**Battery-electric fixed-wing drone that takes off and lands vertically, for camera surveillance**

**Who needs it**
- A supplier of surveillance systems, which sells the aircraft with its own ground station to forest, pipeline and coast patrols.
- Patrols have no runway, and two people arrive with one van.

**Flight**
- Cruise at 22 m/s for at least 1 hour; up to 30 m/s.
- Take-off mass 18 kg.
- Vertical lift at least 1.4 times the take-off weight, for gusts.
- Withstands a 3.8 g pull-up and a 3 g landing on grass.

**Camera**
- Carries the customer's 30x zoom block camera: 265 g, 95 x 50 x 57 mm, two M3 threads 24 mm apart underneath.
- Looks all round without unwinding, and from 15° above the horizon to straight down, at 60°/s or more.

**Handling**
- Span at most 4 m.
- Comes apart without tools; no piece over 2.0 x 1.2 m.
- Flight battery changed in 5 minutes with at most one hand tool.
- All propulsion can be cut from outside, with the hand at least 100 mm clear of any propeller.

**Safety and environment**
- Steering stays alive for 10 minutes after the flight battery is lost.
- Outdoor use in sun and drizzle.

**Volume and cost**
- 120 aircraft a year.
- Build cost up to €12,000, with batteries and camera.
- Processes and suppliers are open.

The designer's answer:

**What the patrol asks of the structure**

1. **Loads.** My mass sum is 10.1 kg structure + 2.6 drives + 3.95 batteries + 1.25 avionics and wiring + 1.1 camera unit = 19 kg. That is 1 kg over the target, so I size for 19 kg, or 186 N.
   - Pull-up: 3.8 x 186 = 707 N. By area, each outer wing takes 230 N. I allow 40 N on each half of the tail.
   - Landing: 3 x 186 = 558 N. The centre of gravity lies 275 mm behind the nose foot and 231 mm ahead of the main feet. I therefore use 260 N on the nose leg and 160 N on each main leg.

**Lift and cruise kept apart**

2. **Four fixed lift rotors and one pusher.** Tilting the lift rotors would save the pusher. But their 168 mm pitch at 6,100 rpm runs at only 17 m/s, below cruise, and a coarser pitch costs hover power. The pusher's 305 mm pitch at 8,000 rpm gives 41 m/s. The price is about 2 kg of idle lift drives in cruise.

3. **559 mm lift propellers.** Hover needs 47 N each, or 0.41 kW of ideal power. A 400 mm propeller would need 40% more. Full thrust is 75 N, at about 1.9 N m and 6,100 rpm: 1.2 kW at the shaft. The 1.5 kW motors drive directly, and their 40 A controllers see about 34 A. Hover takes about 1.2 N m against 1.1 rated, so the motors' heating over three minutes is to be tested.

4. **Two booms carry both rotors and tail.** Crosswise rotor arms with a tail on the pod would push the cruise propeller to the nose, into the camera's view. The booms leave the pod's rear free.
   - The lift circles lie 65 mm outboard of the pod's widest point. The pusher's propeller measures 432 mm, so its tips pass the rear circles by about 42 mm, and by 37 mm where flexing brings both to one height. A 483 mm one would need 1.5% less ideal power in cruise, but would leave only 23 and 19 mm, and blades that touch in flight bring the aircraft down.
   - A 22 x 18 mm carbon spine runs through each boom. Tail load gives 40 N x 1.11 m = 44 N m at the rear hanger, or 77 MPa. Full thrust bends the front end about 4 mm, the slope between the two hangers included.
   - Two tail panels rise inward at 40° to a flat top that joins them. They steer in pitch and yaw with two servos; separate fins and a tailplane would need a third surface.

**A wing that fits the van**

5. **3.5 m span in three parts.** The 0.91 m² wing needs a lift coefficient of 0.69 in cruise. Stretching the outer panels to the 4 m limit would raise the moment at their joints from 126 to about 160 N m.
   - A 25 x 1.5 mm tube of 7075 joins each outer wing: 126 N m / 614 mm³ = 205 MPa.
   - Beyond its end, the 21.9 x 20 mm carbon spar carries 77 N m, or 245 MPa. From 655 mm out, a 12 x 10 mm tube carries the last 23 N m, at about 265 MPa.

6. **Formed skins over tubes.** Moulded carbon sandwich would be lighter and stiffer. But an aircraft has 21 shell pieces, 2,520 a year, and hand lay-up of each works against €12,000. I vacuum form them from polycarbonate and let bought carbon tubes carry the bending. Five plywood stringers support each upper wing skin, which is in compression.

7. **Control surfaces.** An aileron at 30 m/s needs about 551 Pa x 0.039 m² x 0.053 m x 0.3 = 0.34 N m. Its servo gives 1.5 N m, through a 15 mm arm and a horn whose pushrod lies 21 mm below the hinge. The smaller tail surfaces use the same servo.

**Energy and the way it is cut**

8. **Two 22.2 V, 22 Ah packs in series** hold 0.98 kWh. After three minutes of hover at 2.75 kW and a 20% reserve, one hour leaves 645 W for cruise, of which avionics and camera take about 40. At 60% drive efficiency the rest allows 16.5 N of drag, a glide ratio of 11.3. The pusher then needs about 1 N m against 1.6 rated.
   - The packs lie ahead of the wing, to balance the tail.
   - A switch on the right of the nose cuts all five drives. Its knob lies about 135 mm outside the nearest lift circle and 190 mm below it.
   - A separate 0.85 Ah pack feeds autopilot and servos; at about 2 A it lasts 25 minutes.

**Keeping the camera's view clear**

9. **Pan and tilt under the nose.** Direct-drive motors avoid gear play. Reaching 90°/s in 0.05 s takes about 0.03 N m in tilt (0.5 kg at a 42 mm radius of gyration) and 0.05 in pan (0.85 kg at 43 mm), against 0.06 and 0.1 rated. A slip ring lets pan turn endlessly. Two bearings carry each axis, and four rubber dampers carry the unit.

10. **A folding nose leg.** A fixed one is simpler, but would stand 143 mm behind the camera's axis. The bought retract's lock holds 30 N m, or 130 N of drag at the foot.

11. **Steel main legs.** At the root, 160 N x 245 mm on a 14 x 1 mm tube gives 316 MPa. That would yield 6061; hardened 42CrMo4, which yields near 900 MPa, carries it as a spring. Below the knee the foot stands only 16 mm aft, so 160 N bends the leg there with 2.6 N m; a carbon tube bonded into a printed knee takes that.

**Making, at 120 a year**

- Shells and skins: polycarbonate, vacuum formed, routed and painted. They need draft and simple partings.
- Ribs, bulkheads, floors, stringers: laser-cut plywood, to be varnished in the pod (not in the parts list yet), but 7075 for the two ribs that hang the pod. Flat shapes need no tools.
- Vents, fairings, mounts, tail corners, camera shells: printed ASA, which stands sunlight.
- Ailerons and ruddervators: routed spruce; longerons and dowels: sawn spruce.
- Firewall, controller shelf, plates, horns: laser-cut 6061; bearers and bars: sawn 6061 and 7075, drilled or tapped.
- Motor seats, boom hangers, yoke arms, camera cradle: milled 6061; pan shaft, pan housing and trunnions: turned 6061.
- Boom couplings: turned 7075; wing joiners: bent 7075 tube. Bare aluminium corrodes where it meets carbon, so the couplings, joiners, tail spigots, motor seats, boom hangers, pod ribs, spar collars, rotor discs and propeller nuts are anodised.
- Main legs: sawn steel tube welded to a plate, then hardened and tempered; printed ASA knees.
- Pack clamp: 5052, laser-cut and bent; controllers' heat sinks: sawn 6063 extrusion; hinges: laser-cut aramid cloth; two circuit boards: FR4.
- Bought: carbon tubes, motors, controllers, propellers, servos, latches, retract, bearings, batteries, avionics.

**Wires**

- Battery mains run over the packs to a board under the wing.
- Five fused motor branches leave it: four through wing and booms, one aft.
- Power runs inboard of each spine, signals outboard.
- Plugs part at the wing roots and tail couplings.

**Assembly and service**

1. Join bulkheads, floors and longerons; fit boards, retract and pusher.
2. Build the camera unit and hang it under the deck.
3. Close the pod halves round the frame.
4. Thread the ribs on the centre spar, bolt on the booms, wire them, and close the skins.
5. Bolt this section to the pod with four M6 screws, then add the legs.
6. Latch on tail and outer wings; fit propellers, packs and hatch.

The camera unit comes out downward after four screws and three plugs.

**Check against the brief**

What I say must change is not yet in the model that follows; the take-off mass, the camera's view, the guards against drizzle and the sums still to be worked out, cost included, hold up its release.

- 1 hour at 22 m/s, and 30 m/s: to be tested; the hour needs the glide ratio of 11.3, or a better one if the pusher's 432 mm propeller brings the drive below 60% efficiency.
- Take-off mass 18 kg: missed, at about 19 kg. Carbon sandwich skins would save weight but cost more, so I ask the buyer whether 19 kg, for which I have sized the aircraft, will do.
- Lift 1.4 times weight: met by calculation, 300 / 186 = 1.6.
- 3.8 g: to be tested. The joiners' 205 MPa has margin to 7075's yield near 500; the carbon tubes' 265 MPa must be held against their supplier's strength. But the upper skin may buckle and the lower one has no stringers: their buckling loads must be worked out, and stringers added where they fall short.
- 3 g landing: to be tested; the main tubes are at 316 MPa, and a sideways touchdown also bends the printed knees, by a moment not yet worked out.
- Camera fit: met; the 95 x 50 x 57 mm body sits 4 mm behind the window and 9 mm from each trunnion, on two M3 screws 24 mm apart.
- Endless pan and 60°/s: met by calculation; the drives are sized for 90°/s.
- View from 15° up to straight down: missed ahead and aft. The tilt runs from 20° up to 110° down, but the pod hides what lies more than about 8° above the horizon straight ahead and 12° straight aft. The main legs and the turning pusher also cross the view toward the rear, and the outer wings and tail booms hide parts of it from about 8° up. To see past the pod, the camera unit must hang lower and all three legs grow with it, by a length still to be worked out against the nose leg's lock and the room it folds into. The antenna under the nose stands in the view from about 5° up, just left of straight ahead, and must move out of it, to a place still to be found from which it reaches the ground station on every heading. For the buyer: may legs, pusher, wings and booms stay in the view?
- Span: met, 3.5 m of 4 m.
- Pieces: met. The largest is 1.7 x 1.0 m, of 2.0 x 1.2 m allowed, with its propellers turned fore and aft; latches need no tools.
- Battery change: one hex key for two hatch screws, then thumb screws; the 5 minutes are to be tested.
- Cut-off clearance: met; the knob lies 135 mm outside the nearest lift circle and 190 mm below it, so about 230 mm away. A hand that reaches 100 mm from it toward the blades keeps 130 mm, against 100 mm asked.
- Steering reserve: 25 minutes by calculation; to be tested.
- Sun and drizzle: missed in drizzle; sun is to be tested. The camera ball is not sealed, and the vents are open. The ball needs seals at its parting and at the hollow trunnions, where the camera's wires must still twist, and the vents need baffles that keep spray off the boards without choking the cooling air. The tilt encoder, the tilt motor's soldered joints and the camera's splices lie outside the ball, so they must be brushed with a silicone coating once they are wired.
- €12,000: not costed; parts and hours must be summed before release. Formed skins, flat-cut plywood and catalogue drives serve it.
- 120 a year: not shown; the forming, printing and assembly hours for ten aircraft a month are to be worked out.

The weak spot still open is a soft centre wing. I estimate that 40 N on each boom's tail twists it by 2.4°, which is still to be tested. What this costs in pitch control and flutter speed must be worked out first; if too much, the centre spar needs more plies at 45°. The gap between the propeller circles must also bear sideways flexing. 40 N on each tail panel, which leans at 40°, push each boom sideways with 26 N and bend its spine by about 3 mm at the rear rotor, the slope between the hangers included. Of the 37 mm, 34 mm remain for shaking, the blades' own flexing and build tolerances; that is still to be tested at full thrust and full rudder.

design.py (build123d, millimetres) builds the pieces and their assembly, and ends with product, the parts list, where each made piece names the folder of its shop programs. Its other words: bodies: what moves as one, the first standing still; joins: how the copies of a body hold; joints: a tree, each at 0 in the pose drawn; stops: copies that meet at the end of a range; loops: pins that close a linkage; order: each copy with the way it comes from, and how far; show: about six seconds of the product at work; yearly: how many are made in a year; spec: the ratings, loads, sizes and flows of such a product; drives: what moves each axis; balances: it walks, flies, swims or balances; harnesses: wires and cables with their ends, holds and runs, cut to length. Part 1 of 5:

FILE: design.py
"""Twin-boom VTOL surveillance aircraft, battery version. x aft, y to the right wing, z up; x = 0 midway between the lift rotors."""
import math
from bisect import bisect
from functools import cache

from build123d import *


CUT, KEEP = Mode.SUBTRACT, Mode.INTERSECT
X, Y, Z = Vector(1, 0, 0), Vector(0, 1, 0), Vector(0, 0, 1)
SIDE = Plane(origin=(0, 0, 0), x_dir=X, z_dir=-Y)  # sketches in x and z

SKIN, BOOM_WALL, POD_WALL = 0.8, 1.2, 1.5
BOND, SEAM = 0.1, 0.075  # glue line under a skin; half the glue line between two skins
PLY, THICK_PLY, FRAME_PLY = 3, 6, 4
LEAN = math.tan(math.radians(2))  # draft at a parting

# Pod. Rows: x, half width, bottom, top
POD = ((-820, 0, 228, 228), (-800, 22, 213, 258), (-750, 46, 203, 299), (-650, 73, 197, 352), (-500, 93, 196, 394), (-350, 100, 206, 414),
       (-200, 100, 222, 422), (-50, 92, 246, 428), (100, 71, 282, 432), (200, 50, 314, 430), (268, 30, 347, 420))
HATCH_AT, HATCH_SLOPE, HATCH_LENGTH, HATCH_CORNER = (-750, 0, 298), 3.5, 405, 70
HATCH_SCREWS = (-722, -364)
VENT = ((48, 324, 5), (123, 330, 5), (123, 379, 5), (48, 377, 5))
SMALL_VENT = ((-71, 286, 4), (-43, 290, 4), (-43, 321, 4), (-71, 317, 4))
INLET = ((-98, 351, 4), (-30, 340, 4), (-30, 374, 4))
OUTLET = ((220, 360, 4), (235, 360, 4), (235, 384, 4), (220, 384, 4))
WELL = (-322, -68, 9)  # slot of the nose leg: from, to, half width
WELL_CUTTER, WELL_BITE = 40, 8
FRAMES = {"nose": -545, "hatch": -340, "pack": -230, "main": -22, "rear": 130, "fire": 250}  # front faces
DECK_Z, POWER_Z, ESC_Z = 278, 325, 355  # tops of the floors
LONGERON, LOW_RAIL, TOP_RAIL = 8, (46, 271), (42, 394)
PORT_X, STUB_X = -593, -700
SWITCH_X, SWITCH_D = -725, 16  # the master switch, on the right of the nose, where a hand from ahead stays clear of the rotors
SILL_SPLIT, SILL_FLOOR, SILL_LAPS, SILL_LIP, SILL_DEPTH, SEAL_T = -550, 291, (22, 9), 7, 4.2, 1.1
STAY_D, STAYS = 6, ((-24, 403), (24, 403), (-17, 349), (17, 349))  # y, z
BEARER_SCREWS, BEARER_Z, BEARER_BOLT_Z, BEARER_PLATE_T = (-22, 0, 22), 403, 387, 2
PITOT_AT, VENT_SCREWS, VENT_T, RETRACT_PLATE_T = (-818.6, 0, 230), (55, 116), 5, 4
PUSH_Z, PUSH_HUB, PUSH_D, PUSH_ANGLE = 390, 344, 432, -29
MOTOR_PCD = 30  # four M4 of a standard outrunner base

# Wing
WING_X, WING_Z, INCIDENCE, DIHEDRAL = -116, 408, 2, 1.1  # leading edge; flat underside
ROOT_CHORD, TIP_CHORD, CENTRE_HALF, WING_GAP, PANEL = 320, 175, 500, 0.8, 1120
NOSE_BEAD = 4  # room for the glue in a leading edge
DOWEL_D, DOWEL_AT = 10, (6.2, 0.75)  # the wing's skins close on a dowel, which backs their seam
DOWEL_ROOT, DOWEL_TIP = Vector(6.15, 0, 0.65), Vector(8, PANEL, 1.6)
STRINGERS, STRINGER_T, STRINGER_H = (36, 92, 130, 170, 210), 2, 9
EDGE = 0.8  # half the trailing edge
AILERON, AILERON_AT = (60, 800), 0.8
TIP_ROWS = ((0, 0, 0, 0, 175), (35, 1, 3, 0, 169), (72, 4, 12, 2, 160), (104, 14, 30, 14, 140), (124, 31, 52, 50, 102), (131, 50, 66, 100, 45))  # y, z, roll, nose, chord
SPAR_AT, TIP_SPAR_AT, PIN_AT, ROOT_PLUG = (72, 10), (48, 6.8), (215, 8.5), (147, 14)  # x, z in the section
JOINER_D, JOINER_LEG, JOINER_BEND, JOINER_RADIUS = 25, 250, 1, 1000
CENTRE_SPAR_D, SPAR_D, SPAR_SPAN, TIP_SPAR_SPAN = 30, 21.9, (15, 655), (430, 1105)
CENTRE_RIBS, WING_RIBS, CENTRE_WEB = (60, 174, 300, 407), (70, 240, 440, 640, 870, 1095), 252
COLLAR_D, COLLAR_T = 36, 5
SIGNAL_X, SUPPLY_X, SIGNAL_HOLE, SUPPLY_HOLE, LEAD_SILL = 25, (42, 68), 10, 13, WING_Z + 5  # the leads' way through the centre ribs
BAR_W, BAR_H, BAR_Z = 20, 10, WING_Z + SKIN + BOND  # tapped hardpoints
WING_BOLTS, WING_BOLT_Y, BAR_SCREWS = (-6, 120), 36, (-5, 5)
PLUG_FLANGE, PLUG_SCREWS, PLUG_RECESS = (30.8, 12.5, 1), (-12.5, 12.5), 4  # D-sub 9 to IEC 60807-3: the flanges stand 6.8 apart when mated
WING_LATCH_X, WING_LATCH_Y, BLOCK_HOLES, BLOCK_T = 110, CENTRE_HALF + 1, (-9, 9), 5

# Booms
BOOM_Y, BOOM_Z, ROTOR_X, MOTOR_Z, LIFT_D = 445, 388, 570, 400, 559
BOOM = ((-762, 0, 388, 388), (-735, 14, 372, 403), (-680, 21, 363, 411), (-600, 23, 362, 414), (500, 23, 362, 414), (590, 24.2, 363.2, 411.3), (629, 24.2, 363.2, 411.3))
SADDLE = ((-215, 0, 410, 410), (-190, 14, 400, 416), (-155, 26, 392, 422), (-120, 37, 388, 431), (-90, 38, 388, 434), (150, 38, 388, 419), (204, 35, 390, 418), (245, 8, 404, 412))
SADDLE_SPLIT, BOOM_BOLTS, NOTCH, BOOM_CUT = 20, (-68, 120), 45, 405
SPINE_D, SPINE_BORE, SPINE_Z, SPINE_SPAN, SPINE_PORT, SOCKET_GRIP = 22, 18, 384, (-640, 623), 300, 38
FORMERS, SEAT_X, SEAT_Y, SEAT_T, HANGER_T = (-632, -230, 230), 38, 11.5, 12, BAR_W
SEATS, SOCKET_PIN, CROSS_PIN = (-ROTOR_X - SEAT_X, -ROTOR_X + SEAT_X, ROTOR_X - SEAT_X), 598, (3, 30)
SPINE_PINS = (*SEATS, *BOOM_BOLTS, SOCKET_PIN)
SINK_X, SINK_LENGTH, SINK_W, SINK_TOP, ESC_X, POST_X = 445, 130, 33, 360.3, 420, 578
SINK_POST, SINK_SCREWS, SINK_FINS, SINK_RIM, LIFT_ESC = 48, (-8, 8), (SINK_W / 2, 12.4, 8.3, 4.2), 10.5, (70, 30, 12)
ROTOR_ANGLES = (9, -13, 5, -12)  # front left, rear left, front right, rear right
JOINT_X, TAIL_RISE, TAIL_BOOM, JOINT_R, TAIL_R = 647, 1.8, 438, 24, 12.5
LATCH_SCREWS = (-12, 12, 30)
TAIL_TUBE_D, TAIL_TUBE_BORE, TAIL_TUBE, CONE_GRIP, SPIGOT_GRIP = 22, 20, (38, 432), 42, 40  # from and to, behind the coupling

# Tail
FIN_Y, FIN_Z, FIN_LEAN, FIN_CORNER, FIN_BEND = 441, 403, 40, 358, 40
FIN_NOSE, FIN_END, FIN_HINGE = (1141, 0.285), (1310, 0.128), (1259, 0.196)  # x at the boom, and sweep
FIN_SKIN, RUDDER, FIN_RIBS, FIN_SPAR = (26, 334), (27, 333), (140, 240), (12, 342)
RUDDER_SCREW, FIN_TOP_SCREWS, BRIDGE_SCREW = (1288, 55), ((1276, 339), (1297, 339)), (81, -18)  # x, y on the fin; behind the top's leading edge, y
BRIDGE_PINS = (22, 58)  # behind the leading edge

# Linkages
SERVO_ARM, WING_ROD, TAIL_ROD, WING_SERVO, TAIL_SERVO = 15, 105, 52, 150, 86
SERVO_HATCH = ((-40, -42, 4), (22, -42, 4), (22, 15, 3), (-40, 15, 3))
COVER_SCREWS, LUG_SCREWS = ((-36, -38), (18, -38), (-36, -8), (18, -8)), ((-30, -20), (12, -20))
HORN_TAB, SERVO_LEAD = (17, 29, -3), (-9, -37, 0)

# Legs
LEG_ROOT, KNEE, FOOT = Vector(120, 152, 403), Vector(185, 383, 173), Vector(201, 383, 0)
LEG_D, LEG_SPLIT, LEG_SOCKET, LEG_SCREWS, SHIN_TOP, SHIN_LENGTH = 14, 215, 46, (82, 122), 8.3, 157
NOSE_PIVOT, NOSE_STOW = (-305, 0, 228), 7  # the nose leg is folded away in flight

# Gimbal
BALL_AT, BALL_R, BALL_HALF, WINDOW_D, PAN, TILT = (-448, 0, 159), 68, 44, 54, -46, 20
BROW_SCREWS = (64, 31)  # degrees above the line of sight, and to each side
NECK_R, YOKE_Z, BELLY_HOLE = 58, 70, (-443, 99, 120)  # the belly's opening is an arc in side view: centre, radius
GIMBAL_TOP, DAMPERS, TRUNNION_PCD, PAN_PCD, HOUSING_PCD = 129, 70, 26, 31, 52
GRIP = 0.01  # interference of the bearings: shafts k5, bores M7

# Equipment
PACK, PACK_X, PACK_Y, PACK_Z, POLE_Z = (190, 76, 63), -300, 38, 306, 18  # the packs here put the centre of gravity at 32 % of the mean chord, with wiring and the prints' infill
PACK_FRONT, PACK_BACK, PACK_TOP = PACK_X - PACK[0] / 2, PACK_X + PACK[0] / 2, PACK_Z + PACK[2]
CLAMP_W, CLAMP_T, CLAMP_SCREWS, CLAMP_Z, PAD_T, LINER_T = 40, 2, (-10.5, 10.5), 384, 3, 2
RELAY, RELAY_X, PUSH_ESC, PUSH_ESC_X, LUG = (70, 40, 18), -125, (72, 34, 26), 176, 4
POWER_BOARD, POWER_AT, SERVICE_BOARD, SERVICE_AT, SPACER = (104, 84), (57, 0), (96, 120), (-552, 0), 5
BACKUP_PACK, BACKUP_AT = (56, 30, 16), (-374, 52)
BATTERY_PADS, PUSHER_PADS, PAD_HOLES = ((-16, -8), (-16, 14)), ((12, -5), (12, 5)), (5.2, 4.4)

CENTRE = Pos(WING_X, 0, WING_Z + ROOT_CHORD * math.sin(math.radians(INCIDENCE)) + EDGE) * Rot(Y=INCIDENCE)
OUTER = Pos(CENTRE.position + Y * (CENTRE_HALF + WING_GAP)) * Rot(X=DIHEDRAL) * Rot(Y=INCIDENCE)
FIN = Pos(0, -FIN_Y, FIN_Z) * Rot(X=FIN_LEAN)
TAIL_AXIS = Pos(JOINT_X, 0, BOOM_Z) * Rot(Y=-TAIL_RISE)
HATCH = Pos(HATCH_AT) * Rot(Y=-HATCH_SLOPE)
YOKE = Pos(BALL_AT) * Rot(Z=PAN)
BALL = YOKE * Rot(Y=TILT)


# ---------------------------------------------------------------- Features

def along(at, way, x_dir=None):
    """A place whose z points the given way."""
    return Plane(origin=at, x_dir=x_dir, z_dir=way).location


def spot(place, *point):
    return (place * Pos(*point)).position


def heading(place, way):
    return spot(place, way) - place.position


def ring(diameter, count, first=45):
    return [(diameter / 2 * math.cos(a), diameter / 2 * math.sin(a)) for a in (math.radians(first + 360 * k / count) for k in range(count))]


def corners(length, width):
    return [(i * length / 2, j * width / 2) for i in (-1, 1) for j in (-1, 1)]


def oblong(x0, x1, y0, y1, radius=0):
    return ((x0, y0, radius), (x1, y0, radius), (x1, y1, radius), (x0, y1, radius))


def outline(points):
    """A flat face through corners (x, y) or (x, y, radius)."""
    face = Face(Wire.make_polygon([p[:2] for p in points]))
    for p in points:
        if len(p) > 2 and p[2]:
            face = face.fillet_2d(p[2], [face.vertices().sort_by_distance((p[0], p[1], 0))[0]])
    return face


def prism(shape, low, high, mode=Mode.ADD, plane=Plane.XY, grow=0):
    """Extrudes an outline between two heights over a plane."""
    face = shape if isinstance(shape, Face) else outline(shape)
    if grow:
        face = Face(face.outer_wire().offset_2d(grow))
    extrude(plane.offset(low) * face, high - low, dir=plane.z_dir, mode=mode)


def block(x0, x1, y0, y1, z0, z1, mode=Mode.ADD, place=Location()):
    with Locations(place * Pos((x0 + x1) / 2, (y0 + y1) / 2, (z0 + z1) / 2)):
        Box(abs(x1 - x0), abs(y1 - y0), abs(z1 - z0), mode=mode)


def boss(diameter, at, way, length, mode=Mode.ADD):
    with Locations(along(at, way) * Pos(Z=length / 2)):
        Cylinder(diameter / 2, length, mode=mode)


def hole(diameter, at, way, depth):
    boss(diameter, at, way, depth, CUT)


def countersink(diameter, at, way):
    with Locations(along(at, way) * Pos(Z=diameter / 4)):
        Cone(diameter / 2, 0, diameter / 2, mode=CUT)


def turned(profile, mode=Mode.ADD):
    """Revolves corners (diameter, z) about z."""
    revolve(SIDE * outline([(p[0] / 2, *p[1:]) for p in profile]), Axis.Z, mode=mode)


def round_piece(profile):
    with BuildPart() as part:
        turned(profile)
    return part.part


def tube(outside, bore, length):
    return round_piece(((bore, 0), (outside, 0), (outside, length), (bore, length)))


def plate(shape, thickness, holes=(), windows=()):
    """A flat piece with holes (diameter, x, y) and windows."""
    with BuildPart() as part:
        prism(shape, 0, thickness)
        for diameter, x, y in holes:
            hole(diameter, (x, y, 0), Z, thickness)
        for window in windows:
            prism(window, 0, thickness, CUT)
    return part.part


def other_hand(piece):
    with BuildPart() as part:
        add(piece)
        mirror(about=Plane.XZ, mode=Mode.REPLACE)
    return part.part


# ---------------------------------------------------------------- Streamlined bodies

def faired(knots, values, u):
    """A smooth curve through the values, which never overshoots them."""
    rates = [(b - a) / (q - p) for a, b, p, q in zip(values, values[1:], knots, knots[1:])]
    slopes = [rates[0], *(2 * p * q / (p + q) if p * q > 0 else 0 for p, q in zip(rates, rates[1:])), rates[-1]]
    k = min(max(bisect(knots, u) - 1, 0), len(rates) - 1)
    step = knots[k + 1] - knots[k]
    t = (u - knots[k]) / step
    return (1 - t) ** 2 * ((1 + 2 * t) * values[k] + t * step * slopes[k]) + t * t * ((3 - 2 * t) * values[k + 1] + (t - 1) * step * slopes[k + 1])


class Hull:
    """A round-nosed body along x. It parts at y = 0 or, with a waist, at that height; fullness 2 is an ellipse."""

    def __init__(self, rows, fullness, waist=None, sections=32):
        self.rows, self.fullness, self.waist, self.sections = rows, fullness, waist, sections
        self.knots = [math.sqrt(row[0] - rows[0][0]) for row in rows]

    def surface(self, u, turn):
        """u is the root of the distance from the nose; turn runs from the top toward +y."""
        half, bottom, top = (faired(self.knots, [row[k] for row in self.rows], u) for k in (1, 2, 3))
        waist = bottom + 0.45 * (top - bottom) if self.waist is None else self.waist
        s, c = math.sin(turn), math.cos(turn)
        reach = (abs(s) ** self.fullness + abs(c) ** self.fullness) ** (-1 / self.fullness)
        y, z = half * reach * s, (top - waist if c > 0 else waist - bottom) * reach * c
        if self.waist is None:
            z -= LEAN * abs(y) * reach * c
        else:
            y -= LEAN * abs(z) * reach * s
        return Vector(self.rows[0][0] + u * u, y, waist + z)

    def normal(self, u, turn):
        return (self.surface(u + 0.01, turn) - self.surface(u - 0.01, turn)).cross(self.surface(u, turn + 0.002) - self.surface(u, turn - 0.002)).normalized()

    def point(self, u, turn, wall):
        return self.surface(u, turn) - self.normal(u, turn) * wall

    def place(self, x, degrees):
        """A place on the surface, z outward."""
        u, turn = math.sqrt(x - self.rows[0][0]), math.radians(degrees)
        return along(self.surface(u, turn), self.normal(u, turn))

    def at(self, x, turn, wall):
        """The point a wall's depth under the surface that lies in the plane x."""
        u = math.sqrt(x - self.rows[0][0])
        for _ in range(6):
            u += (x - self.point(u, turn, wall).X) / (2 * u)
        return self.point(u, turn, wall)

    def hoop(self, point):
        first = 0 if self.waist is None else math.pi / 2
        return Wire([Edge.make_spline([point(first + math.pi * (side + k / 20)) for k in range(21)], parameters=list(range(21))) for side in (0, 1)])

    @cache
    def solid(self, wall=0.0):
        """The body, or with a wall the room inside, which runs past the open end."""
        tip = self.rows[0][0] + 0.1 + wall
        stations = [0.3 + (self.knots[-1] - 0.3) * math.sin(math.pi / 2 * k / self.sections) for k in range(1, self.sections)]
        return Solid.make_loft([self.hoop(lambda turn: (p := self.point(0.3, turn, wall)) + X * (tip - p.X)),
                                *(self.hoop(lambda turn: self.point(u, turn, wall)) for u in stations),
                                self.hoop(lambda turn: self.at(self.rows[-1][0] + bool(wall), turn, wall))])

    def frame(self, x0, x1, wall):
        """The outline in y and z of a square-edged frame that fits inside between x0 and x1."""
        def point(turn):
            p = min((self.at(x, turn, wall) for x in (x0, x1)), key=lambda q: q.Y * math.sin(turn) + q.Z * math.cos(turn))
            return Vector(p.Y, p.Z)
        return Face(self.hoop(point))


pod = Hull(POD, 2.5)
boom = Hull(BOOM, 2.2, BOOM_Z, 56)
saddle = Hull(SADDLE, 1.8, 410, 28)
cowl = Hull(((85, 0, WING_Z, WING_Z), (125, 26, 390, 435), (160, 35, 390, 443), (210, 39, 390, 444), (255, 29, 390, 443), (276, 23, 390, 436)), 2.5, WING_Z, 24)
blister = Hull(((-36, 0, -10, -10), (-22, 5.5, -18, -2), (-6, 7.5, -21.5, 1.5), (20, 7.5, -22, 2)), 3.2, -10, 14)
blister_room = Hull(((-31, 0, -9.7, -9.7), (-21, 4.4, -16.9, -3), (-6, 6.3, -20.3, 0), (21, 6.3, -20.8, 1)), 3.2, -9.7, 14)


# ---------------------------------------------------------------- Aerofoils

def arch(f, chord, height, crest, straight):
    """Height of a convex surface at the fraction f of the chord: round nose, crest, and a straight run to the trailing edge."""
    if f < crest:
        s = math.sqrt(f / crest)
        return (height * chord + EDGE) * (1.15 * s + 0.7 * s ** 2 - 0.85 * s ** 3)
    fall = lambda g: (min(g, straight) - crest) ** 2 + 2 * (straight - crest) * max(g - straight, 0)
    return height * chord * (1 - fall(f) / fall(1)) + EDGE


class Panel:
    """A lifting surface along y. nose, end and hinge: x at y = 0 and sweep. The wing is 12 % thick and flat below; the tail is symmetric."""

    def __init__(self, nose, end, hinge, cambered):
        self.nose, self.end, self.hinge = (lambda y, line=line: line[0] + line[1] * y for line in (nose, end, hinge))
        self.cambered = cambered
        self.straight = {1: 0.72, -1: 0.14} if cambered else {1: 0.62, -1: 0.62}

    def height(self, f, chord, side):
        if not self.cambered:
            return side * arch(f, chord, 0.06, 0.3, self.straight[side])
        if side > 0:
            return arch(f, chord, 0.097, 0.33, self.straight[side])
        return -(EDGE + chord * (1 - f) * math.tan(math.radians(INCIDENCE))) * math.sqrt(1 - (1 - min(f / self.straight[side], 1)) ** 2)

    def z(self, x, y, side, wall=0.0):
        chord = self.end(y) - self.nose(y)
        return self.height((x - self.nose(y)) / chord, chord, side) - side * wall

    def profile(self, chord, wall=0.0, thin=1.0):
        """The section as a flat face, nose at the origin; with a wall, the room inside."""
        curve = lambda s: Vector(chord * s * s, thin * self.height(s * s, chord, 1 if s > 0 else -1))
        point = lambda s: curve(s) + (curve(s + 1e-4) - curve(s - 1e-4)).normalized().cross(Z) * wall
        low, high = -math.sqrt(self.straight[-1]), math.sqrt(self.straight[1])
        steps = [low * k / 9 for k in range(9, 0, -1)] + [high * k / 14 for k in range(15)]
        last = math.sqrt(1 - (1 + (wall - 0.7) * 10) / chord) if wall > 0 else 1
        nose = Edge.make_spline([point(s) for s in steps], parameters=steps)
        tail = [point(high), point(last) - X * min(wall, 0), point(-last) - X * min(wall, 0), point(low)]
        return Face(Wire([nose, *(Edge.make_line(a, b) for a, b in zip(tail, tail[1:]))]))

    def section(self, y, wall=0.0, thin=1.0):
        return Pos(self.nose(y), y) * (SIDE * self.profile(self.end(y) - self.nose(y), wall, thin))

    def solid(self, y0, y1, wall=0.0):
        return Solid.make_loft([self.section(y, wall).outer_wire() for y in (y0, y1)], ruled=True)

    def place(self, x, y, side):
        """A place on the surface, z outward."""
        here, aft, out = (Vector(a, b, self.z(a, b, side)) for a, b in ((x, y), (x + 0.1, y), (x, y + 0.1)))
        return along(here, (aft - here).cross(out - here) * side)

    def hinge_point(self, y):
        return Vector(self.hinge(y), y, self.z(self.hinge(y), y, 1))

    def hinge_place(self, y):
        """On the hinge: y along it, z square to the upper surface."""
        way = self.hinge_point(y + 100) - self.hinge_point(y)
        up = (Vector(self.end(y), y, EDGE) - self.hinge_point(y)).cross(way)
        return along(self.hinge_point(y), up, way.cross(up))

    def horn_place(self, y):
        """Under the hinge, level with the servo's shaft: y along the hinge, x along the pushrod."""
        way = self.hinge_point(y + 100) - self.hinge_point(y)
        aft = way.cross(heading(Rot(Y=-INCIDENCE), Z) if self.cambered else Z)
        drop = self.hinge_point(y).Z - (self.z(self.hinge(y), y, -1) + 10.2 if self.cambered else 0)
        return along(self.hinge_point(y), aft.cross(way), aft) * Pos(Z=-drop)

    def web_place(self):
        """The rear web's frame: x along the hinge, y up, z aft."""
        way = Vector(self.hinge(1) - self.hinge(0), 1)
        return along((self.hinge(0) - 1, 0, 0), way.cross(Z), way) * Pos(Z=-PLY)


TAPER = (TIP_CHORD - ROOT_CHORD) / PANEL
centre = Panel((0, 0), (ROOT_CHORD, 0), (CENTRE_WEB + PLY + 1, 0), True)
wing = Panel((0, 0), (ROOT_CHORD, TAPER), (AILERON_AT * ROOT_CHORD, AILERON_AT * TAPER), True)
fin = Panel(FIN_NOSE, FIN_END, FIN_HINGE, False)
WING_BAY = wing.horn_place(WING_SERVO) * Pos(X=-WING_ROD)
TAIL_BAY = fin.horn_place(TAIL_SERVO) * Pos(X=-TAIL_ROD)


# ---------------------------------------------------------------- Pod

def hatch_line(gap):
    """The hatch's opening in side view."""
    points = ((-60, -gap, 0), (HATCH_LENGTH + gap, -gap, HATCH_CORNER + gap), (HATCH_LENGTH + gap, 130, 0), (-60, 130, 0))
    return [(spot(HATCH, x, 0, z).X, spot(HATCH, x, 0, z).Z, radius) for x, z, radius in points]


def well_line():
    """The middle of the cutter that opens the nose leg's slot, in side view."""
    return [(x, pod.place(x, 180).position.Z + WELL_BITE - WELL_CUTTER / 2) for x in (WELL[0] + 12, WELL[1] - 12)]


WING_SEAT = ((WING_X - 1, 460), (WING_X - 1, 411, 10.5), (WING_X + 30, WING_Z - 0.2, 30), (300, WING_Z - 0.2), (300, 460))
NOSE_FLAT = oblong(PITOT_AT[0] - 30, PITOT_AT[0], PITOT_AT[2] - 30, PITOT_AT[2] + 30)
STATIC_PORT, STUB, MASTER = pod.place(PORT_X, -100), pod.place(STUB_X, -168), pod.place(SWITCH_X, 100)
HATCH_SEATS, VENT_SEATS, PITOT = [pod.place(x, 0) for x in HATCH_SCREWS], [pod.place(x, turn) for x, turn in zip(VENT_SCREWS, (80, 88))], along(PITOT_AT, -X) * Pos(Z=BOND)


@cache
def pod_half():
    with BuildPart() as part:
        add(pod.solid())
        add(pod.solid(POD_WALL), mode=CUT)
        block(-900, 300, SEAM, 200, 100, 500, KEEP)
        for opening in (hatch_line(0.6), WING_SEAT, NOSE_FLAT, VENT, SMALL_VENT, INLET, OUTLET):
            prism(opening, -150, 10, CUT, SIDE)
        hole(2 * BELLY_HOLE[2], (BELLY_HOLE[0], -10, BELLY_HOLE[1]), Y, 150)
        with BuildSketch(SIDE.offset(1)):
            front, back = map(Vector, well_line())
            SlotCenterPoint((front + back) / 2, back, WELL_CUTTER)
        extrude(amount=-WELL[2] - 1, mode=CUT)
        hole(6.5, PITOT_AT, X, 8)
    return part.part


def make_right_pod_shell():
    with BuildPart() as part:
        add(pod_half())
        hole(SWITCH_D + 0.25, spot(MASTER, 0, 0, 2), heading(MASTER, -Z), 8)
    return part.part


def make_left_pod_shell():
    with BuildPart() as part:
        add(other_hand(pod_half()))
        for place in (STATIC_PORT, STUB):
            hole(6.5, spot(place, 0, 0, 2), heading(place, -Z), 6)
    return part.part


def make_hatch():
    with BuildPart() as part:
        add(HATCH.inverse() * pod.solid())
        add(HATCH.inverse() * pod.solid(POD_WALL), mode=CUT)
        prism(hatch_line(0), -150, 150, KEEP, Plane(HATCH.inverse() * SIDE.location))
        for seat in HATCH_SEATS:
            hole(3.4, spot(HATCH.inverse() * seat, 0, 0, 2), heading(HATCH.inverse() * seat, -Z), 6)
    return part.part


def hatch_bracket(seat, x0, x1, z0, z1):
    """Carries the insert of a hatch screw, which draws the hatch down onto it and so closes the rim's gap"""
    with BuildPart() as part:
        block(x0, x1, -5, 5, z0, z1)
        block(-50, 50, -50, 50, -POD_WALL - 0.6, 50, CUT, seat)
        hole(4, seat.position, heading(seat, -Z), 9.5)
    return part.part


def make_hatch_post():
    return hatch_bracket(HATCH_SEATS[0], HATCH_SCREWS[0] - 5, HATCH_SCREWS[0] + 9, DECK_Z, 330)


def make_hatch_lug():
    with BuildPart() as part:
        add(hatch_bracket(HATCH_SEATS[1], HATCH_SCREWS[1] - 6, FRAMES["hatch"], 394, 420))
        block(HATCH_SCREWS[1] + 4, FRAMES["hatch"], -6, 6, 407.5, 420, CUT)  # passes under the sill
    return part.part


def hatch_band(outside, inside):
    """The strip of the side view that follows the hatch's rim."""
    with BuildPart() as part:
        prism(hatch_line(outside), -150, 150, plane=SIDE)
        prism(hatch_line(inside), -150, 150, CUT, SIDE)
    return part.part


def pod_layer(band, outer, inner):
    with BuildPart() as part:
        add(pod.solid(outer))
        add(band, mode=KEEP)
        add(pod.solid(inner), mode=CUT)
    return part.part


def sill(x0, x1, lap):
    """Bonded inside the rim of a pod half: the four lips seat the hatch's seal all round"""
    with BuildPart() as rebate:
        add(hatch_band(1, -SILL_LIP - 2))
        add(pod.solid(POD_WALL + SEAL_T), mode=CUT)
    with BuildPart() as part:
        add(pod_layer(hatch_band(lap, -SILL_LIP), POD_WALL + BOND, SILL_DEPTH))
        add(rebate.part, mode=CUT)
        block(x0, x1, 0.3, 150, SILL_FLOOR, 450, KEEP)
    return part.part


@cache
def make_right_front_sill():
    with BuildPart() as part:
        add(sill(POD[0][0], SILL_SPLIT - 0.2, SILL_LAPS[0]))
        extrude(part.faces().filter_by(Plane.XY).sort_by(Axis.Z)[0], 1, dir=-Z)  # square edges
        extrude(part.faces().filter_by(Plane(HATCH)).sort_by(Axis.Z)[-1], 0.6, dir=Z)
    return part.part


@cache
def make_right_rear_sill():
    return sill(SILL_SPLIT + 0.2, FRAMES["hatch"] - 0.5, SILL_LAPS[1])


def make_left_front_sill():
    return other_hand(make_right_front_sill())


def make_left_rear_sill():
    return other_hand(make_right_rear_sill())


def grille(opening, thickness, rows, rim):
    """A slotted panel, flush in the pod's side."""
    (x0, z0, _), (x1, low, _), _, (_, z1, _) = opening
    pitch = (z1 - low - 2) / rows
    with BuildPart() as part:
        add(pod.solid())
        prism(opening, -150, -20, KEEP, SIDE, -0.2)
        add(pod.solid(thickness), mode=CUT)
        with Locations(((x0 + x1) / 2, 80, (low + z1) / 2)), GridLocations(4, pitch, int(x1 - x0 - 2 * rim) // 4, rows):
            Box(1.6, 80, pitch - 6, mode=CUT)
    return part.part


@cache
def make_right_vent():
    """Comes off to inspect the wing's plugs on the power board."""
    with BuildPart() as part:
        add(grille(VENT, VENT_T, 3, 14))
        for seat in VENT_SEATS:
            boss(9, spot(seat, 0, 0, -3), heading(seat, -Z), VENT_T - 2.4)
            hole(6.2, spot(seat, 0, 0, 1), heading(seat, -Z), 3)
            hole(3.4, seat.position, heading(seat, -Z), 8)
    return part.part


@cache
def make_right_vent_frame():
    """Bonded round the opening, with an ear for each of the vent's screws"""
    with BuildPart() as window:
        prism(VENT, -150, -20, plane=SIDE, grow=0.1)
        for seat, way in zip(VENT_SEATS, (-1, 1)):
            block(-5 * way, 14 * way, -5, 5, -20, -VENT_T - 0.6, CUT, along(seat.position, heading(seat, Z), heading(seat, Z).cross(Z)))
    with BuildPart() as part:
        add(pod.solid(POD_WALL + BOND))
        prism(VENT, -150, -20, KEEP, SIDE, 6)
        split(bisect_by=Plane(pod.place(sum(VENT_SCREWS) / 2, 85)).offset(-14))
        add(window.part, mode=CUT)
        for seat in VENT_SEATS:
            hole(4, seat.position, heading(seat, -Z), 16)
    return part.part


def make_left_vent_frame():
    return other_hand(make_right_vent_frame())


@cache
def make_right_small_vent():
    return grille(SMALL_VENT, 4, 1, 3)


@cache
def make_right_inlet():
    """A flush inlet: its ramp sinks aft and opens under a lip."""
    ramp = Plane(origin=(INLET[0][0] + 14, 90.5, 0), x_dir=(1, -0.3, 0), z_dir=(-0.3, -1, 0))
    with BuildPart() as duct:
        prism(INLET, -150, -20, plane=SIDE, grow=-1.8)
        block(INLET[1][0] - 4, INLET[1][0] + 2, 60, 81, INLET[1][1] + 6, INLET[2][1] - 8)
        split(bisect_by=ramp, keep=Keep.BOTTOM)
    with BuildPart() as part:
        add(pod.solid())
        prism(INLET, -150, -20, KEEP, SIDE, -0.2)
        split(bisect_by=ramp.offset(2.5), keep=Keep.BOTTOM)
        add(duct.part, mode=CUT)
    return part.part


def make_left_vent():
    return other_hand(make_right_vent())


def make_left_small_vent():
    return other_hand(make_right_small_vent())


def make_left_inlet():
    return other_hand(make_right_inlet())


def make_cowl():
    with BuildPart() as part:
        add(cowl.solid())
        add(cowl.solid(1.6), mode=CUT)
        block(0, 300, -60, 60, WING_Z + 0.2, 460, KEEP)
        add(CENTRE * centre.solid(-80, 80, -0.15), mode=CUT)
    return part.part


def rail_holes(*rails):
    half = LONGERON / 2 + 0.1
    return [oblong(side * y - half, side * y + half, z - half, z + half) for y, z in rails for side in (-1, 1)]


def bulkhead(name, top, thickness=FRAME_PLY, holes=(), windows=()):
    """A frame across the pod, drawn in y and z"""
    with BuildPart() as part:
        add(plate(pod.frame(FRAMES[name], FRAMES[name] + thickness, POD_WALL + BOND), thickness, holes, windows))
        block(-150, 150, top, 500, -1, 10, CUT)
    return part.part


def make_nose_bulkhead():
    return bulkhead("nose", DECK_Z - PLY, windows=[oblong(-50, 50, 222, 258, 16), *rail_holes(LOW_RAIL)])


PACK_HALF, RAIL_DEPTH = PACK_Y + PACK[1] / 2 + LINER_T, 8
PACK_SIDE = ((PACK_HALF, PACK_Z, 2), (PACK_HALF, PACK_TOP + 1, 5), (52, PACK_TOP + 1, 2), (52, 385, 5), (30, 385, 5), (30, PACK_TOP + 1, 2))
# The packs fill this window, which holds them upward and, between foam liners, sideways; their leads pass above them, and the rails lie in its sill
PACK_WINDOWS = [(*PACK_SIDE, *((-y, z, radius) for y, z, radius in PACK_SIDE[::-1])),
                *(oblong(y - THICK_PLY / 2 - BOND, y + THICK_PLY / 2 + BOND, PACK_Z - RAIL_DEPTH, PACK_Z + 5) for y in (-PACK_Y, PACK_Y))]


def make_hatch_bulkhead():
    return bulkhead("hatch", 450, holes=[(4.5, y, CLAMP_Z) for y in CLAMP_SCREWS],
                    windows=[*PACK_WINDOWS, *(oblong(y - 15, y + 15, DECK_Z, 296, 5) for y in (-69, 69)), oblong(-52, 52, 228, 258, 14), *rail_holes(LOW_RAIL, TOP_RAIL)])


def make_pack_former():
    return bulkhead("pack", 450, windows=[*PACK_WINDOWS, oblong(-150, 150, 150, DECK_Z), *(oblong(y - 15, y + 15, DECK_Z - 10, 296, 5) for y in (-65, 0, 65)), *rail_holes(TOP_RAIL)])


def make_pack_rail():
    """A pack slides in on it, over the gimbal's leads, up to the horn at its end. Its belly is keyed between the two frames"""
    front, low, key0, key1 = -501, PACK_Z - RAIL_DEPTH, FRAMES["hatch"] + FRAME_PLY + BOND, FRAMES["pack"] - BOND
    return plate(((front, DECK_Z), (front + 8, DECK_Z), (front + 8, low, 3), (key0, low), (key0, low - 5), (key1, low - 5), (key1, low), (PACK_BACK + 16, low, 3),
                  (PACK_BACK + 8, PACK_Z + 14, 2), (PACK_BACK, PACK_Z + 14), (PACK_BACK, PACK_Z), (front, PACK_Z, 6)), THICK_PLY)


CLAMP_FRONT, CLAMP_UNDER = PACK_FRONT - PAD_T, PACK_TOP + PAD_T
CLAMP = ((FRAMES["hatch"], CLAMP_Z + 8), (FRAMES["hatch"] - CLAMP_T, CLAMP_Z + 8), (FRAMES["hatch"] - CLAMP_T, CLAMP_UNDER + CLAMP_T, CLAMP_T), (CLAMP_FRONT - CLAMP_T, CLAMP_UNDER + CLAMP_T, 2 * CLAMP_T),
         (CLAMP_FRONT - CLAMP_T, PACK_TOP - 19), (CLAMP_FRONT, PACK_TOP - 19), (CLAMP_FRONT, CLAMP_UNDER, CLAMP_T), (FRAMES["hatch"], CLAMP_UNDER, 2 * CLAMP_T))


def make_pack_clamp():
    """Hooks over the front of both packs, under the open hatch. Two thumb screws draw it to the bulkhead, and its pads press the packs onto the rails and against their horns"""
    with BuildPart() as part:
        prism(CLAMP, -CLAMP_W / 2, CLAMP_W / 2, plane=SIDE)
        for y in CLAMP_SCREWS:
            hole(4.5, (FRAMES["hatch"], y, CLAMP_Z), -X, CLAMP_T)
    return part.part


BEARER_HOLES = [(4.2, y, z) for z in (BEARER_Z, BEARER_BOLT_Z) for y in BEARER_SCREWS]
STAY_HOLES, STAY_LENGTH = [(3.4, y, z) for y, z in STAYS], FRAMES["fire"] - FRAMES["rear"] - FRAME_PLY


def make_main_bulkhead():
    return bulkhead("main", WING_Z - 0.2, holes=BEARER_HOLES, windows=[oblong(-64, 64, POWER_Z + 8, 376, 20), oblong(-52, 52, 284, POWER_Z - 12, 12), *rail_holes(LOW_RAIL, TOP_RAIL)])


def make_bearer_plate():
    """Hangs the main bulkhead, and with it the pod, on the front wing bearer, by screws in shear"""
    return plate(oblong(-36, 36, 378, WING_Z - 0.2, 2), BEARER_PLATE_T, BEARER_HOLES)


def make_rear_bulkhead():
    return bulkhead("rear", WING_Z - 0.2, holes=STAY_HOLES, windows=[oblong(-44, 44, ESC_Z, 385, 8), oblong(-40, 40, POWER_Z + 5, ESC_Z - 13, 5), *rail_holes(TOP_RAIL)])


def make_firewall():
    return bulkhead("fire", WING_Z - 0.2, 3, [(12, 0, PUSH_Z), *((4.5, y, PUSH_Z + z) for y, z in ring(MOTOR_PCD, 4)), *STAY_HOLES], [oblong(-11, 11, 363, 374.5, 4)])


def make_motor_stay():
    """Four of these tie the firewall to the rear bulkhead; the screws of the upper two also hold the rear wing bearer"""
    with BuildPart() as part:
        boss(STAY_D, (0, 0, 0), Z, STAY_LENGTH)
        for z, way in ((0, Z), (STAY_LENGTH, -Z)):
            hole(3, (0, 0, z), way, 9)
            hole(2.5, (0, 0, z), way, 11)
    return part.part


DAMPER_SPOTS = [(BALL_AT[0] + x, y) for x, y in corners(DAMPERS, DAMPERS)]
SERVICE_HOLES, POWER_HOLES = (corners(length - 9, width - 9) for length, width in (SERVICE_BOARD, POWER_BOARD))
SERVICE_SPOTS, POWER_SPOTS = [(SERVICE_AT[0] + x, y) for x, y in SERVICE_HOLES], [(POWER_AT[0] + x, y) for x, y in POWER_HOLES]
RETRACT_HOLES = corners(44, 20)
RELAY_LUGS, ESC_LUGS = (corners(length - 16, width + 2 * LUG) for length, width, _ in (RELAY, PUSH_ESC))


def make_deck():
    """Carries gimbal and avionics under the hatch"""
    with BuildPart() as room:
        add(pod.solid(POD_WALL + 0.5))
        block(-735, FRAMES["hatch"], -150, 150, 100, DECK_Z, KEEP)
    edge = Pos(Z=-DECK_Z) * room.faces().filter_by(Plane.XY).sort_by(Axis.Z)[-1]
    holes = [(68, BALL_AT[0], 0), (14, -675, -42), (14, -640, 52), (12, -672, 42), (14, -365, -66), *((3.4, x, y) for x, y in DAMPER_SPOTS + SERVICE_SPOTS)]
    slots = [oblong(BACKUP_AT[0] - 6, BACKUP_AT[0] + 6, *(BACKUP_AT[1] + side * (BACKUP_PACK[1] / 2 + gap) for gap in (-1, 3))) for side in (-1, 1)]
    return plate(edge, PLY, holes, slots)


def make_battery_tray():
    """The floor of the battery bay, which carries the pack former, the main switch and the nose leg"""
    holes = [(7, NOSE_PIVOT[0] + x, y) for x, y in RETRACT_HOLES] + [(3.4, RELAY_X + x, y) for x, y in RELAY_LUGS]
    return plate(oblong(FRAMES["hatch"] + FRAME_PLY, FRAMES["main"], -64, 64), PLY, holes, [oblong(x - 22, x + 22, -28, 28, 10) for x in (-193, -58)])


def make_retract_plate():
    """Spreads the nose leg's load to the longerons"""
    half = LOW_RAIL[0] - LONGERON / 2 - BOND
    return plate(oblong(-30, 36, -half, half, 2), RETRACT_PLATE_T, [(3.4, x, y) for x, y in RETRACT_HOLES] + [(18, 0, y) for y in (-26, 26)])


def make_power_shelf():
    return plate(oblong(FRAMES["main"] + FRAME_PLY, FRAMES["rear"], -50, 50), PLY, [(3.4, x, y) for x, y in POWER_SPOTS], [oblong(20, 94, -28, 28, 10)])


def make_controller_shelf():
    """Spreads the heat of the pusher's controller, in the air that passes from the inlets to the outlets"""
    front, back = FRAMES["rear"] + FRAME_PLY, FRAMES["fire"]
    return plate(((front, -30), (back - 30, -26), (back, -20), (back, 20), (back - 30, 26), (front, 30)), PLY, [(3, PUSH_ESC_X + x, y) for x, y in ESC_LUGS])


def tapped_bar(length, holes, end_holes=(), cross_holes=()):
    """A hardpoint along y with tapped or clearance holes (size, y) from above and across, and M4 holes in its ends"""
    with BuildPart() as part:
        add(plate(oblong(-BAR_W / 2, BAR_W / 2, -length / 2, length / 2), BAR_H, [(size, 0, y) for size, y in holes]))
        for x in end_holes:
            for side in (-1, 1):
                hole(4, (x, side * length / 2, BAR_H / 2), Y * -side, 9)
                hole(3.3, (x, side * length / 2, BAR_H / 2), Y * -side, 11)
        for size, y in cross_holes:
            hole(size, (-BAR_W / 2, y, BAR_H / 2), X, BAR_W)
    return part.part


BARS = {"wing_bearer": (94, [(6, -WING_BOLT_Y), (6, WING_BOLT_Y)], (), [(4, y) for y in BEARER_SCREWS]),
        "rear_bearer": (94, [(6, -WING_BOLT_Y), (6, WING_BOLT_Y)], (), [(3.4, y) for y, _ in STAYS[:2]]),
        "wing_bar": (2 * CENTRE_RIBS[0], [(6.6, -WING_BOLT_Y), (6.6, WING_BOLT_Y)], BAR_SCREWS),
        "leg_beam": (360, [(size, side * y) for size, y in ((6.6, WING_BOLT_Y), (5, LEG_SCREWS[0]), (5, LEG_SCREWS[1])) for side in (-1, 1)]),
        "boom_bar": (97.8, [(5.5, 0)])}


def make_wing_bearer():
    return tapped_bar(*BARS["wing_bearer"])


def make_rear_bearer():
    return tapped_bar(*BARS["rear_bearer"])


def make_wing_bar():
    return tapped_bar(*BARS["wing_bar"])


def make_leg_beam():
    return tapped_bar(*BARS["leg_beam"])


def make_boom_bar():
    return tapped_bar(*BARS["boom_bar"])


def make_lower_longeron():
    return plate(oblong(FRAMES["nose"] - 4, FRAMES["main"] + FRAME_PLY, -LONGERON / 2, LONGERON / 2), LONGERON)


def make_upper_longeron():
    return plate(oblong(FRAMES["hatch"], FRAMES["rear"] + FRAME_PLY, -LONGERON / 2, LONGERON / 2), LONGERON)


PORT_PROFILE = ((2, -12), (3.4, -12), (4, -11.5), (4, -3), (6.3, -3), (6.3, 0), (12, 0), (12, 0.6), (10, 1.4), (2, 1.4))


def make_air_port():
    """The static port on the flank. A second one, flush in the nose, is the pitot"""
    return round_piece(PORT_PROFILE)


# ---------------------------------------------------------------- Wing and tail

def skin(panel, y0, y1, side, openings=(), holes=()):
    """The upper or lower skin, with routed openings and drilled holes (diameter, x, y)."""
    with BuildPart() as part:
        add(panel.solid(y0, y1))
        add(panel.solid(y0 - 1, y1 + 1, SKIN), mode=CUT)
        block(-10, 1500, y0 - 5, y1 + 5, side * SEAM, side * 60, KEEP)
        for opening in openings:
            prism(opening, -60, 60, CUT)
        for diameter, x, y in holes:
            hole(diameter, (x, y, -60), Z, 120)
    return part.part


def on_chord(x, z=WING_Z):
    """How far behind the centre wing's leading edge a point of the product lies."""
    return spot(CENTRE.inverse(), x, 0, z).X


def behind_hinge(panel, y0, y1, radius):
    return ((panel.hinge(y0) - 1, y0, radius), (panel.end(y0) + 20, y0), (panel.end(y1) + 20, y1), (panel.hinge(y1) - 1, y1, radius))


def bay_opening(bay):
    return [(spot(bay, x, y, -9).X, spot(bay, x, y, -9).Y, radius) for x, y, radius in SERVO_HATCH]


AILERON_GAP = behind_hinge(wing, AILERON[0] - 1.5, AILERON[1] + 1.5, 2.2)
RUDDER_GAP = behind_hinge(fin, FIN_SKIN[0] - 10, FIN_SKIN[1] + 10, 0)
CABLE_OPENINGS = [oblong(on_chord(12), on_chord(98), -52, 52, 10), *(oblong(on_chord(-24), on_chord(BOOM_BOLTS[1] + 12), y - 16, y + 16, 8) for y in (-BOOM_Y, BOOM_Y)),
                  *(oblong(on_chord(BOOM_BOLTS[0] - 12), on_chord(BOOM_BOLTS[0] + 12), y - 8, y + 8, 3) for y in (-BOOM_Y, BOOM_Y))]
CENTRE_HOLES = [(size, on_chord(x), side * y) for side in (-1, 1) for size, x, y in (
    *((7, x, WING_BOLT_Y) for x in WING_BOLTS), *((6, LEG_ROOT.X, y) for y in LEG_SCREWS),
    (3.4, WING_X + WING_LATCH_X, WING_LATCH_Y + LATCH_SCREWS[0]))]
SKINS = {"centre_upper_skin": (centre, -CENTRE_HALF, CENTRE_HALF, 1, [], [(13, on_chord(x, 436), side * WING_BOLT_Y) for x in WING_BOLTS for side in (-1, 1)]),
         "centre_lower_skin": (centre, -CENTRE_HALF, CENTRE_HALF, -1, CABLE_OPENINGS, CENTRE_HOLES),
         "upper_skin": (wing, 0, PANEL, 1, [AILERON_GAP], []),
         "lower_skin": (wing, 0, PANEL, -1, [AILERON_GAP, bay_opening(WING_BAY)], [(3.4, on_chord(WING_X + WING_LATCH_X), y) for y in LATCH_SCREWS[1:]]),
         "outer_fin_skin": (fin, *FIN_SKIN, 1, [RUDDER_GAP], []),
         "inner_fin_skin": (fin, *FIN_SKIN, -1, [RUDDER_GAP, bay_opening(TAIL_BAY)], [])}


def make_centre_upper_skin():
    return skin(*SKINS["centre_upper_skin"])


def make_centre_lower_skin():
    return skin(*SKINS["centre_lower_skin"])


@cache
def make_right_upper_skin():
    return skin(*SKINS["upper_skin"])


@cache
def make_right_lower_skin():
    return skin(*SKINS["lower_skin"])


@cache
def make_left_outer_fin_skin():
    return skin(*SKINS["outer_fin_skin"])


@cache
def make_left_inner_fin_skin():
    return skin(*SKINS["inner_fin_skin"])


def make_left_upper_skin():
    return other_hand(make_right_upper_skin())


def make_left_lower_skin():
    return other_hand(make_right_lower_skin())


def make_right_outer_fin_skin():
    return other_hand(make_left_outer_fin_skin())

def make_right_inner_fin_skin():
    return other_hand(make_left_inner_fin_skin())


STRINGER_BAYS = [(a + 5, b - 5) for a, b in zip(STRINGERS[1:], STRINGERS[2:])]
SPAR_HOLE = (CENTRE_SPAR_D + 0.2, *SPAR_AT)
CENTRE_INSIDE, WING_INSIDE = (THICK_PLY + 0.5 - CENTRE_HALF, CENTRE_HALF - THICK_PLY - 0.5), (THICK_PLY + 0.5, PANEL - 11)


def stringer_top(panel, x, y):
    return min(panel.z(x + side * STRINGER_T / 2, y, 1, SKIN + 1.3 * BOND) for side in (-1, 1))


def wing_stringer(number):
    """Lies in the ribs' notches and holds the upper skin against buckling, as far as the tip or the rear web; drawn in y and z"""
    x, y0 = STRINGERS[number - 1], WING_INSIDE[0]
    y1 = min(WING_INSIDE[1], round((x + 6 - wing.hinge(0)) / (AILERON_AT * TAPER)))
    top = [(y, stringer_top(wing, x, y)) for y in (y0 + (y1 - y0) * k / 8 for k in range(9))]
    bottom = [(y, z - STRINGER_H) for y, z in top]
    with BuildPart() as part:
        with BuildSketch():
            with BuildLine():
                Spline(*top)
                Line(top[-1], bottom[-1])
                Spline(*bottom[::-1])
                Line(bottom[0], top[0])
            make_face()
        extrude(amount=STRINGER_T, dir=Z)
    return part.part


def make_stringer_1():
    return wing_stringer(1)


def make_stringer_2():
    return wing_stringer(2)


def make_stringer_3():
    return wing_stringer(3)


def make_stringer_4():
    return wing_stringer(4)


def make_stringer_5():
    return wing_stringer(5)


def make_centre_stringer():
    return plate(oblong(*CENTRE_INSIDE, -STRINGER_H, 0), STRINGER_T)


def make_centre_dowel():
    return round_piece(oblong(0, DOWEL_D, *CENTRE_INSIDE))


def make_wing_dowel():
    return round_piece(oblong(0, DOWEL_D, *WING_INSIDE))


def rib(panel, y, holes, bays, thickness=PLY, notches=(), closing=False):
    """A rib from y outward, drawn in x and z. Bays (from, to) are opened for lightness and cables; a closing rib fills a panel's end"""
    far, windows = y + thickness, list(notches)
    for x0, x1 in bays:
        (a, b), (c, d) = ([panel.z(x, far, side, 5) for x in (x0, x1)] for side in (-1, 1))
        windows.append(((x0, a, 3), (x1, b, 3), (x1, d, 3), (x0, c, 3)))
    stop = panel.end(far) - 14 if closing else min(panel.hinge(y), panel.hinge(far)) - PLY - 1.1
    dowel = DOWEL_AT[0] if panel is centre else DOWEL_ROOT.X + (DOWEL_TIP - DOWEL_ROOT).X * far / PANEL
    nose = dowel + DOWEL_D / 2 + BOND if panel.cambered and not closing else NOSE_BEAD
    windows += [oblong(stop, stop + 150, -50, 50), oblong(panel.nose(far) - 5, panel.nose(far) + nose, -50, 50)]
    if nose > NOSE_BEAD:
        half = STRINGER_T / 2 + BOND
        windows += [oblong(x - half, x + half, stringer_top(panel, x, far) - STRINGER_H - BOND, 50) for x in STRINGERS if x < stop]
    chord = min(panel.end(y), panel.end(far)) - panel.nose(far)
    return plate(Pos(panel.nose(far), 0) * panel.profile(chord, SKIN + BOND), thickness, holes, windows)


def bar_notch(x):
    points = [spot(CENTRE.inverse(), a, 0, b) for a, b, _ in oblong(x - BAR_W / 2 - 0.1, x + BAR_W / 2 + 0.1, WING_Z - 5, BAR_Z + BAR_H + 0.1)]
    return [(p.X, p.Z) for p in points]


def make_pod_rib():
    """Hangs the pod on the spar: the wing bar is screwed between two of these, and the leg beam pushes up into their notches"""
    screws = [spot(CENTRE.inverse(), WING_BOLTS[0] + x, 0, BAR_Z + BAR_H / 2) for x in BAR_SCREWS]
    return rib(centre, 0, [SPAR_HOLE, *((4.5, p.X, p.Z) for p in screws)], STRINGER_BAYS[1:], notches=[bar_notch(WING_BOLTS[1])])


COLLAR_PROFILE = ((COLLAR_D, 0), (COLLAR_D, COLLAR_T), *((SPAR_HOLE[0] + wider, z) for wider, z in ((0.6, COLLAR_T), (0, COLLAR_T - 0.3), (0, 0.3), (0.6, 0))))


def make_spar_collar():
    """Bonded on the spar and to each face of a pod rib: widens the joint that passes the tail's moment to the pod"""
    return round_piece(COLLAR_PROFILE)


def lead_hole(diameter, x):
    middle = spot(CENTRE.inverse(), x, 0, LEAD_SILL + diameter / 2)
    return diameter, middle.X, middle.Z


LEAD_HOLES = [lead_hole(SIGNAL_HOLE, SIGNAL_X), *(lead_hole(SUPPLY_HOLE, x) for x in SUPPLY_X)]


def make_leg_rib():
    """Takes the end of the leg beam, and is opened only for the leads"""
    return rib(centre, 0, [SPAR_HOLE, *LEAD_HOLES], [], THICK_PLY, [bar_notch(WING_BOLTS[1])])


def make_inner_centre_rib():
    return rib(centre, 0, [SPAR_HOLE], STRINGER_BAYS, notches=[bar_notch(WING_BOLTS[1])])


def make_outer_centre_rib():
    """Carries a boom, together with the end rib, and is opened only for the leads"""
    return rib(centre, 0, [SPAR_HOLE, *LEAD_HOLES], [], THICK_PLY, [bar_notch(x) for x in BOOM_BOLTS])


PLUG_WINDOW = oblong(ROOT_PLUG[0] - 16.7, ROOT_PLUG[0] + 16.7, ROOT_PLUG[1] - 7.7, ROOT_PLUG[1] + 7.7, 1)


def make_plug_holder():
    """Seats half of a wing root's connector in the rib's window. The two are bonded with the wing slid home, so that they line up"""
    with BuildPart() as part:
        prism(oblong(-16.5, 16.5, -7.5, 7.5, 1), PLUG_RECESS - THICK_PLY, 0)
        prism(oblong(-21.5, 21.5, -11, 6, 2), PLUG_RECESS - THICK_PLY - 4, PLUG_RECESS - THICK_PLY)
        prism(oblong(-14, 14, 0, 10, 2), PLUG_RECESS - THICK_PLY - 4, PLUG_RECESS - THICK_PLY)
        prism(oblong(-9.9, 9.9, -5.6, 5.6, 2), -10, 0, CUT)
        for x in PLUG_SCREWS:
            hole(1.7, (x, 0, 0), -Z, 10)
    return part.part


def make_centre_end_rib():
    return rib(centre, 0, [SPAR_HOLE, (8.2, *PIN_AT)], [], THICK_PLY, [PLUG_WINDOW], closing=True)


def spar_z(y):
    return SPAR_AT[1] - y * math.tan(math.radians(DIHEDRAL - JOINER_BEND))


def make_root_rib():
    return rib(wing, 0, [(JOINER_D + 0.2, *SPAR_AT), (8.2, *PIN_AT)], [(96, 122), (172, 202)], THICK_PLY, [PLUG_WINDOW], closing=True)


def wing_rib(number):
    y = WING_RIBS[number - 1]
    holes = [((JOINER_D if y < JOINER_LEG else SPAR_D) + 0.2, SPAR_AT[0], spar_z(y))] * (y < SPAR_SPAN[1]) + [(12.2, *TIP_SPAR_AT)] * (y > TIP_SPAR_SPAN[0])
    bays = [(64, STRINGERS[1] - 5)] * (y > SPAR_SPAN[1]) + [bay for bay in STRINGER_BAYS if bay[1] < wing.hinge(y) - 20]
    return rib(wing, y, holes, bays)


def make_rib_1():
    return wing_rib(1)


def make_rib_2():
    return wing_rib(2)


def make_rib_3():
    return wing_rib(3)


def make_rib_4():
    return wing_rib(4)


def make_rib_5():
    return wing_rib(5)


def make_rib_6():
    return wing_rib(6)


def fin_spar_point(y):
    return Vector(fin.hinge(y) - 17, y, 0)


FIN_SPAR_WAY = fin_spar_point(FIN_SPAR[1]) - fin_spar_point(FIN_SPAR[0])
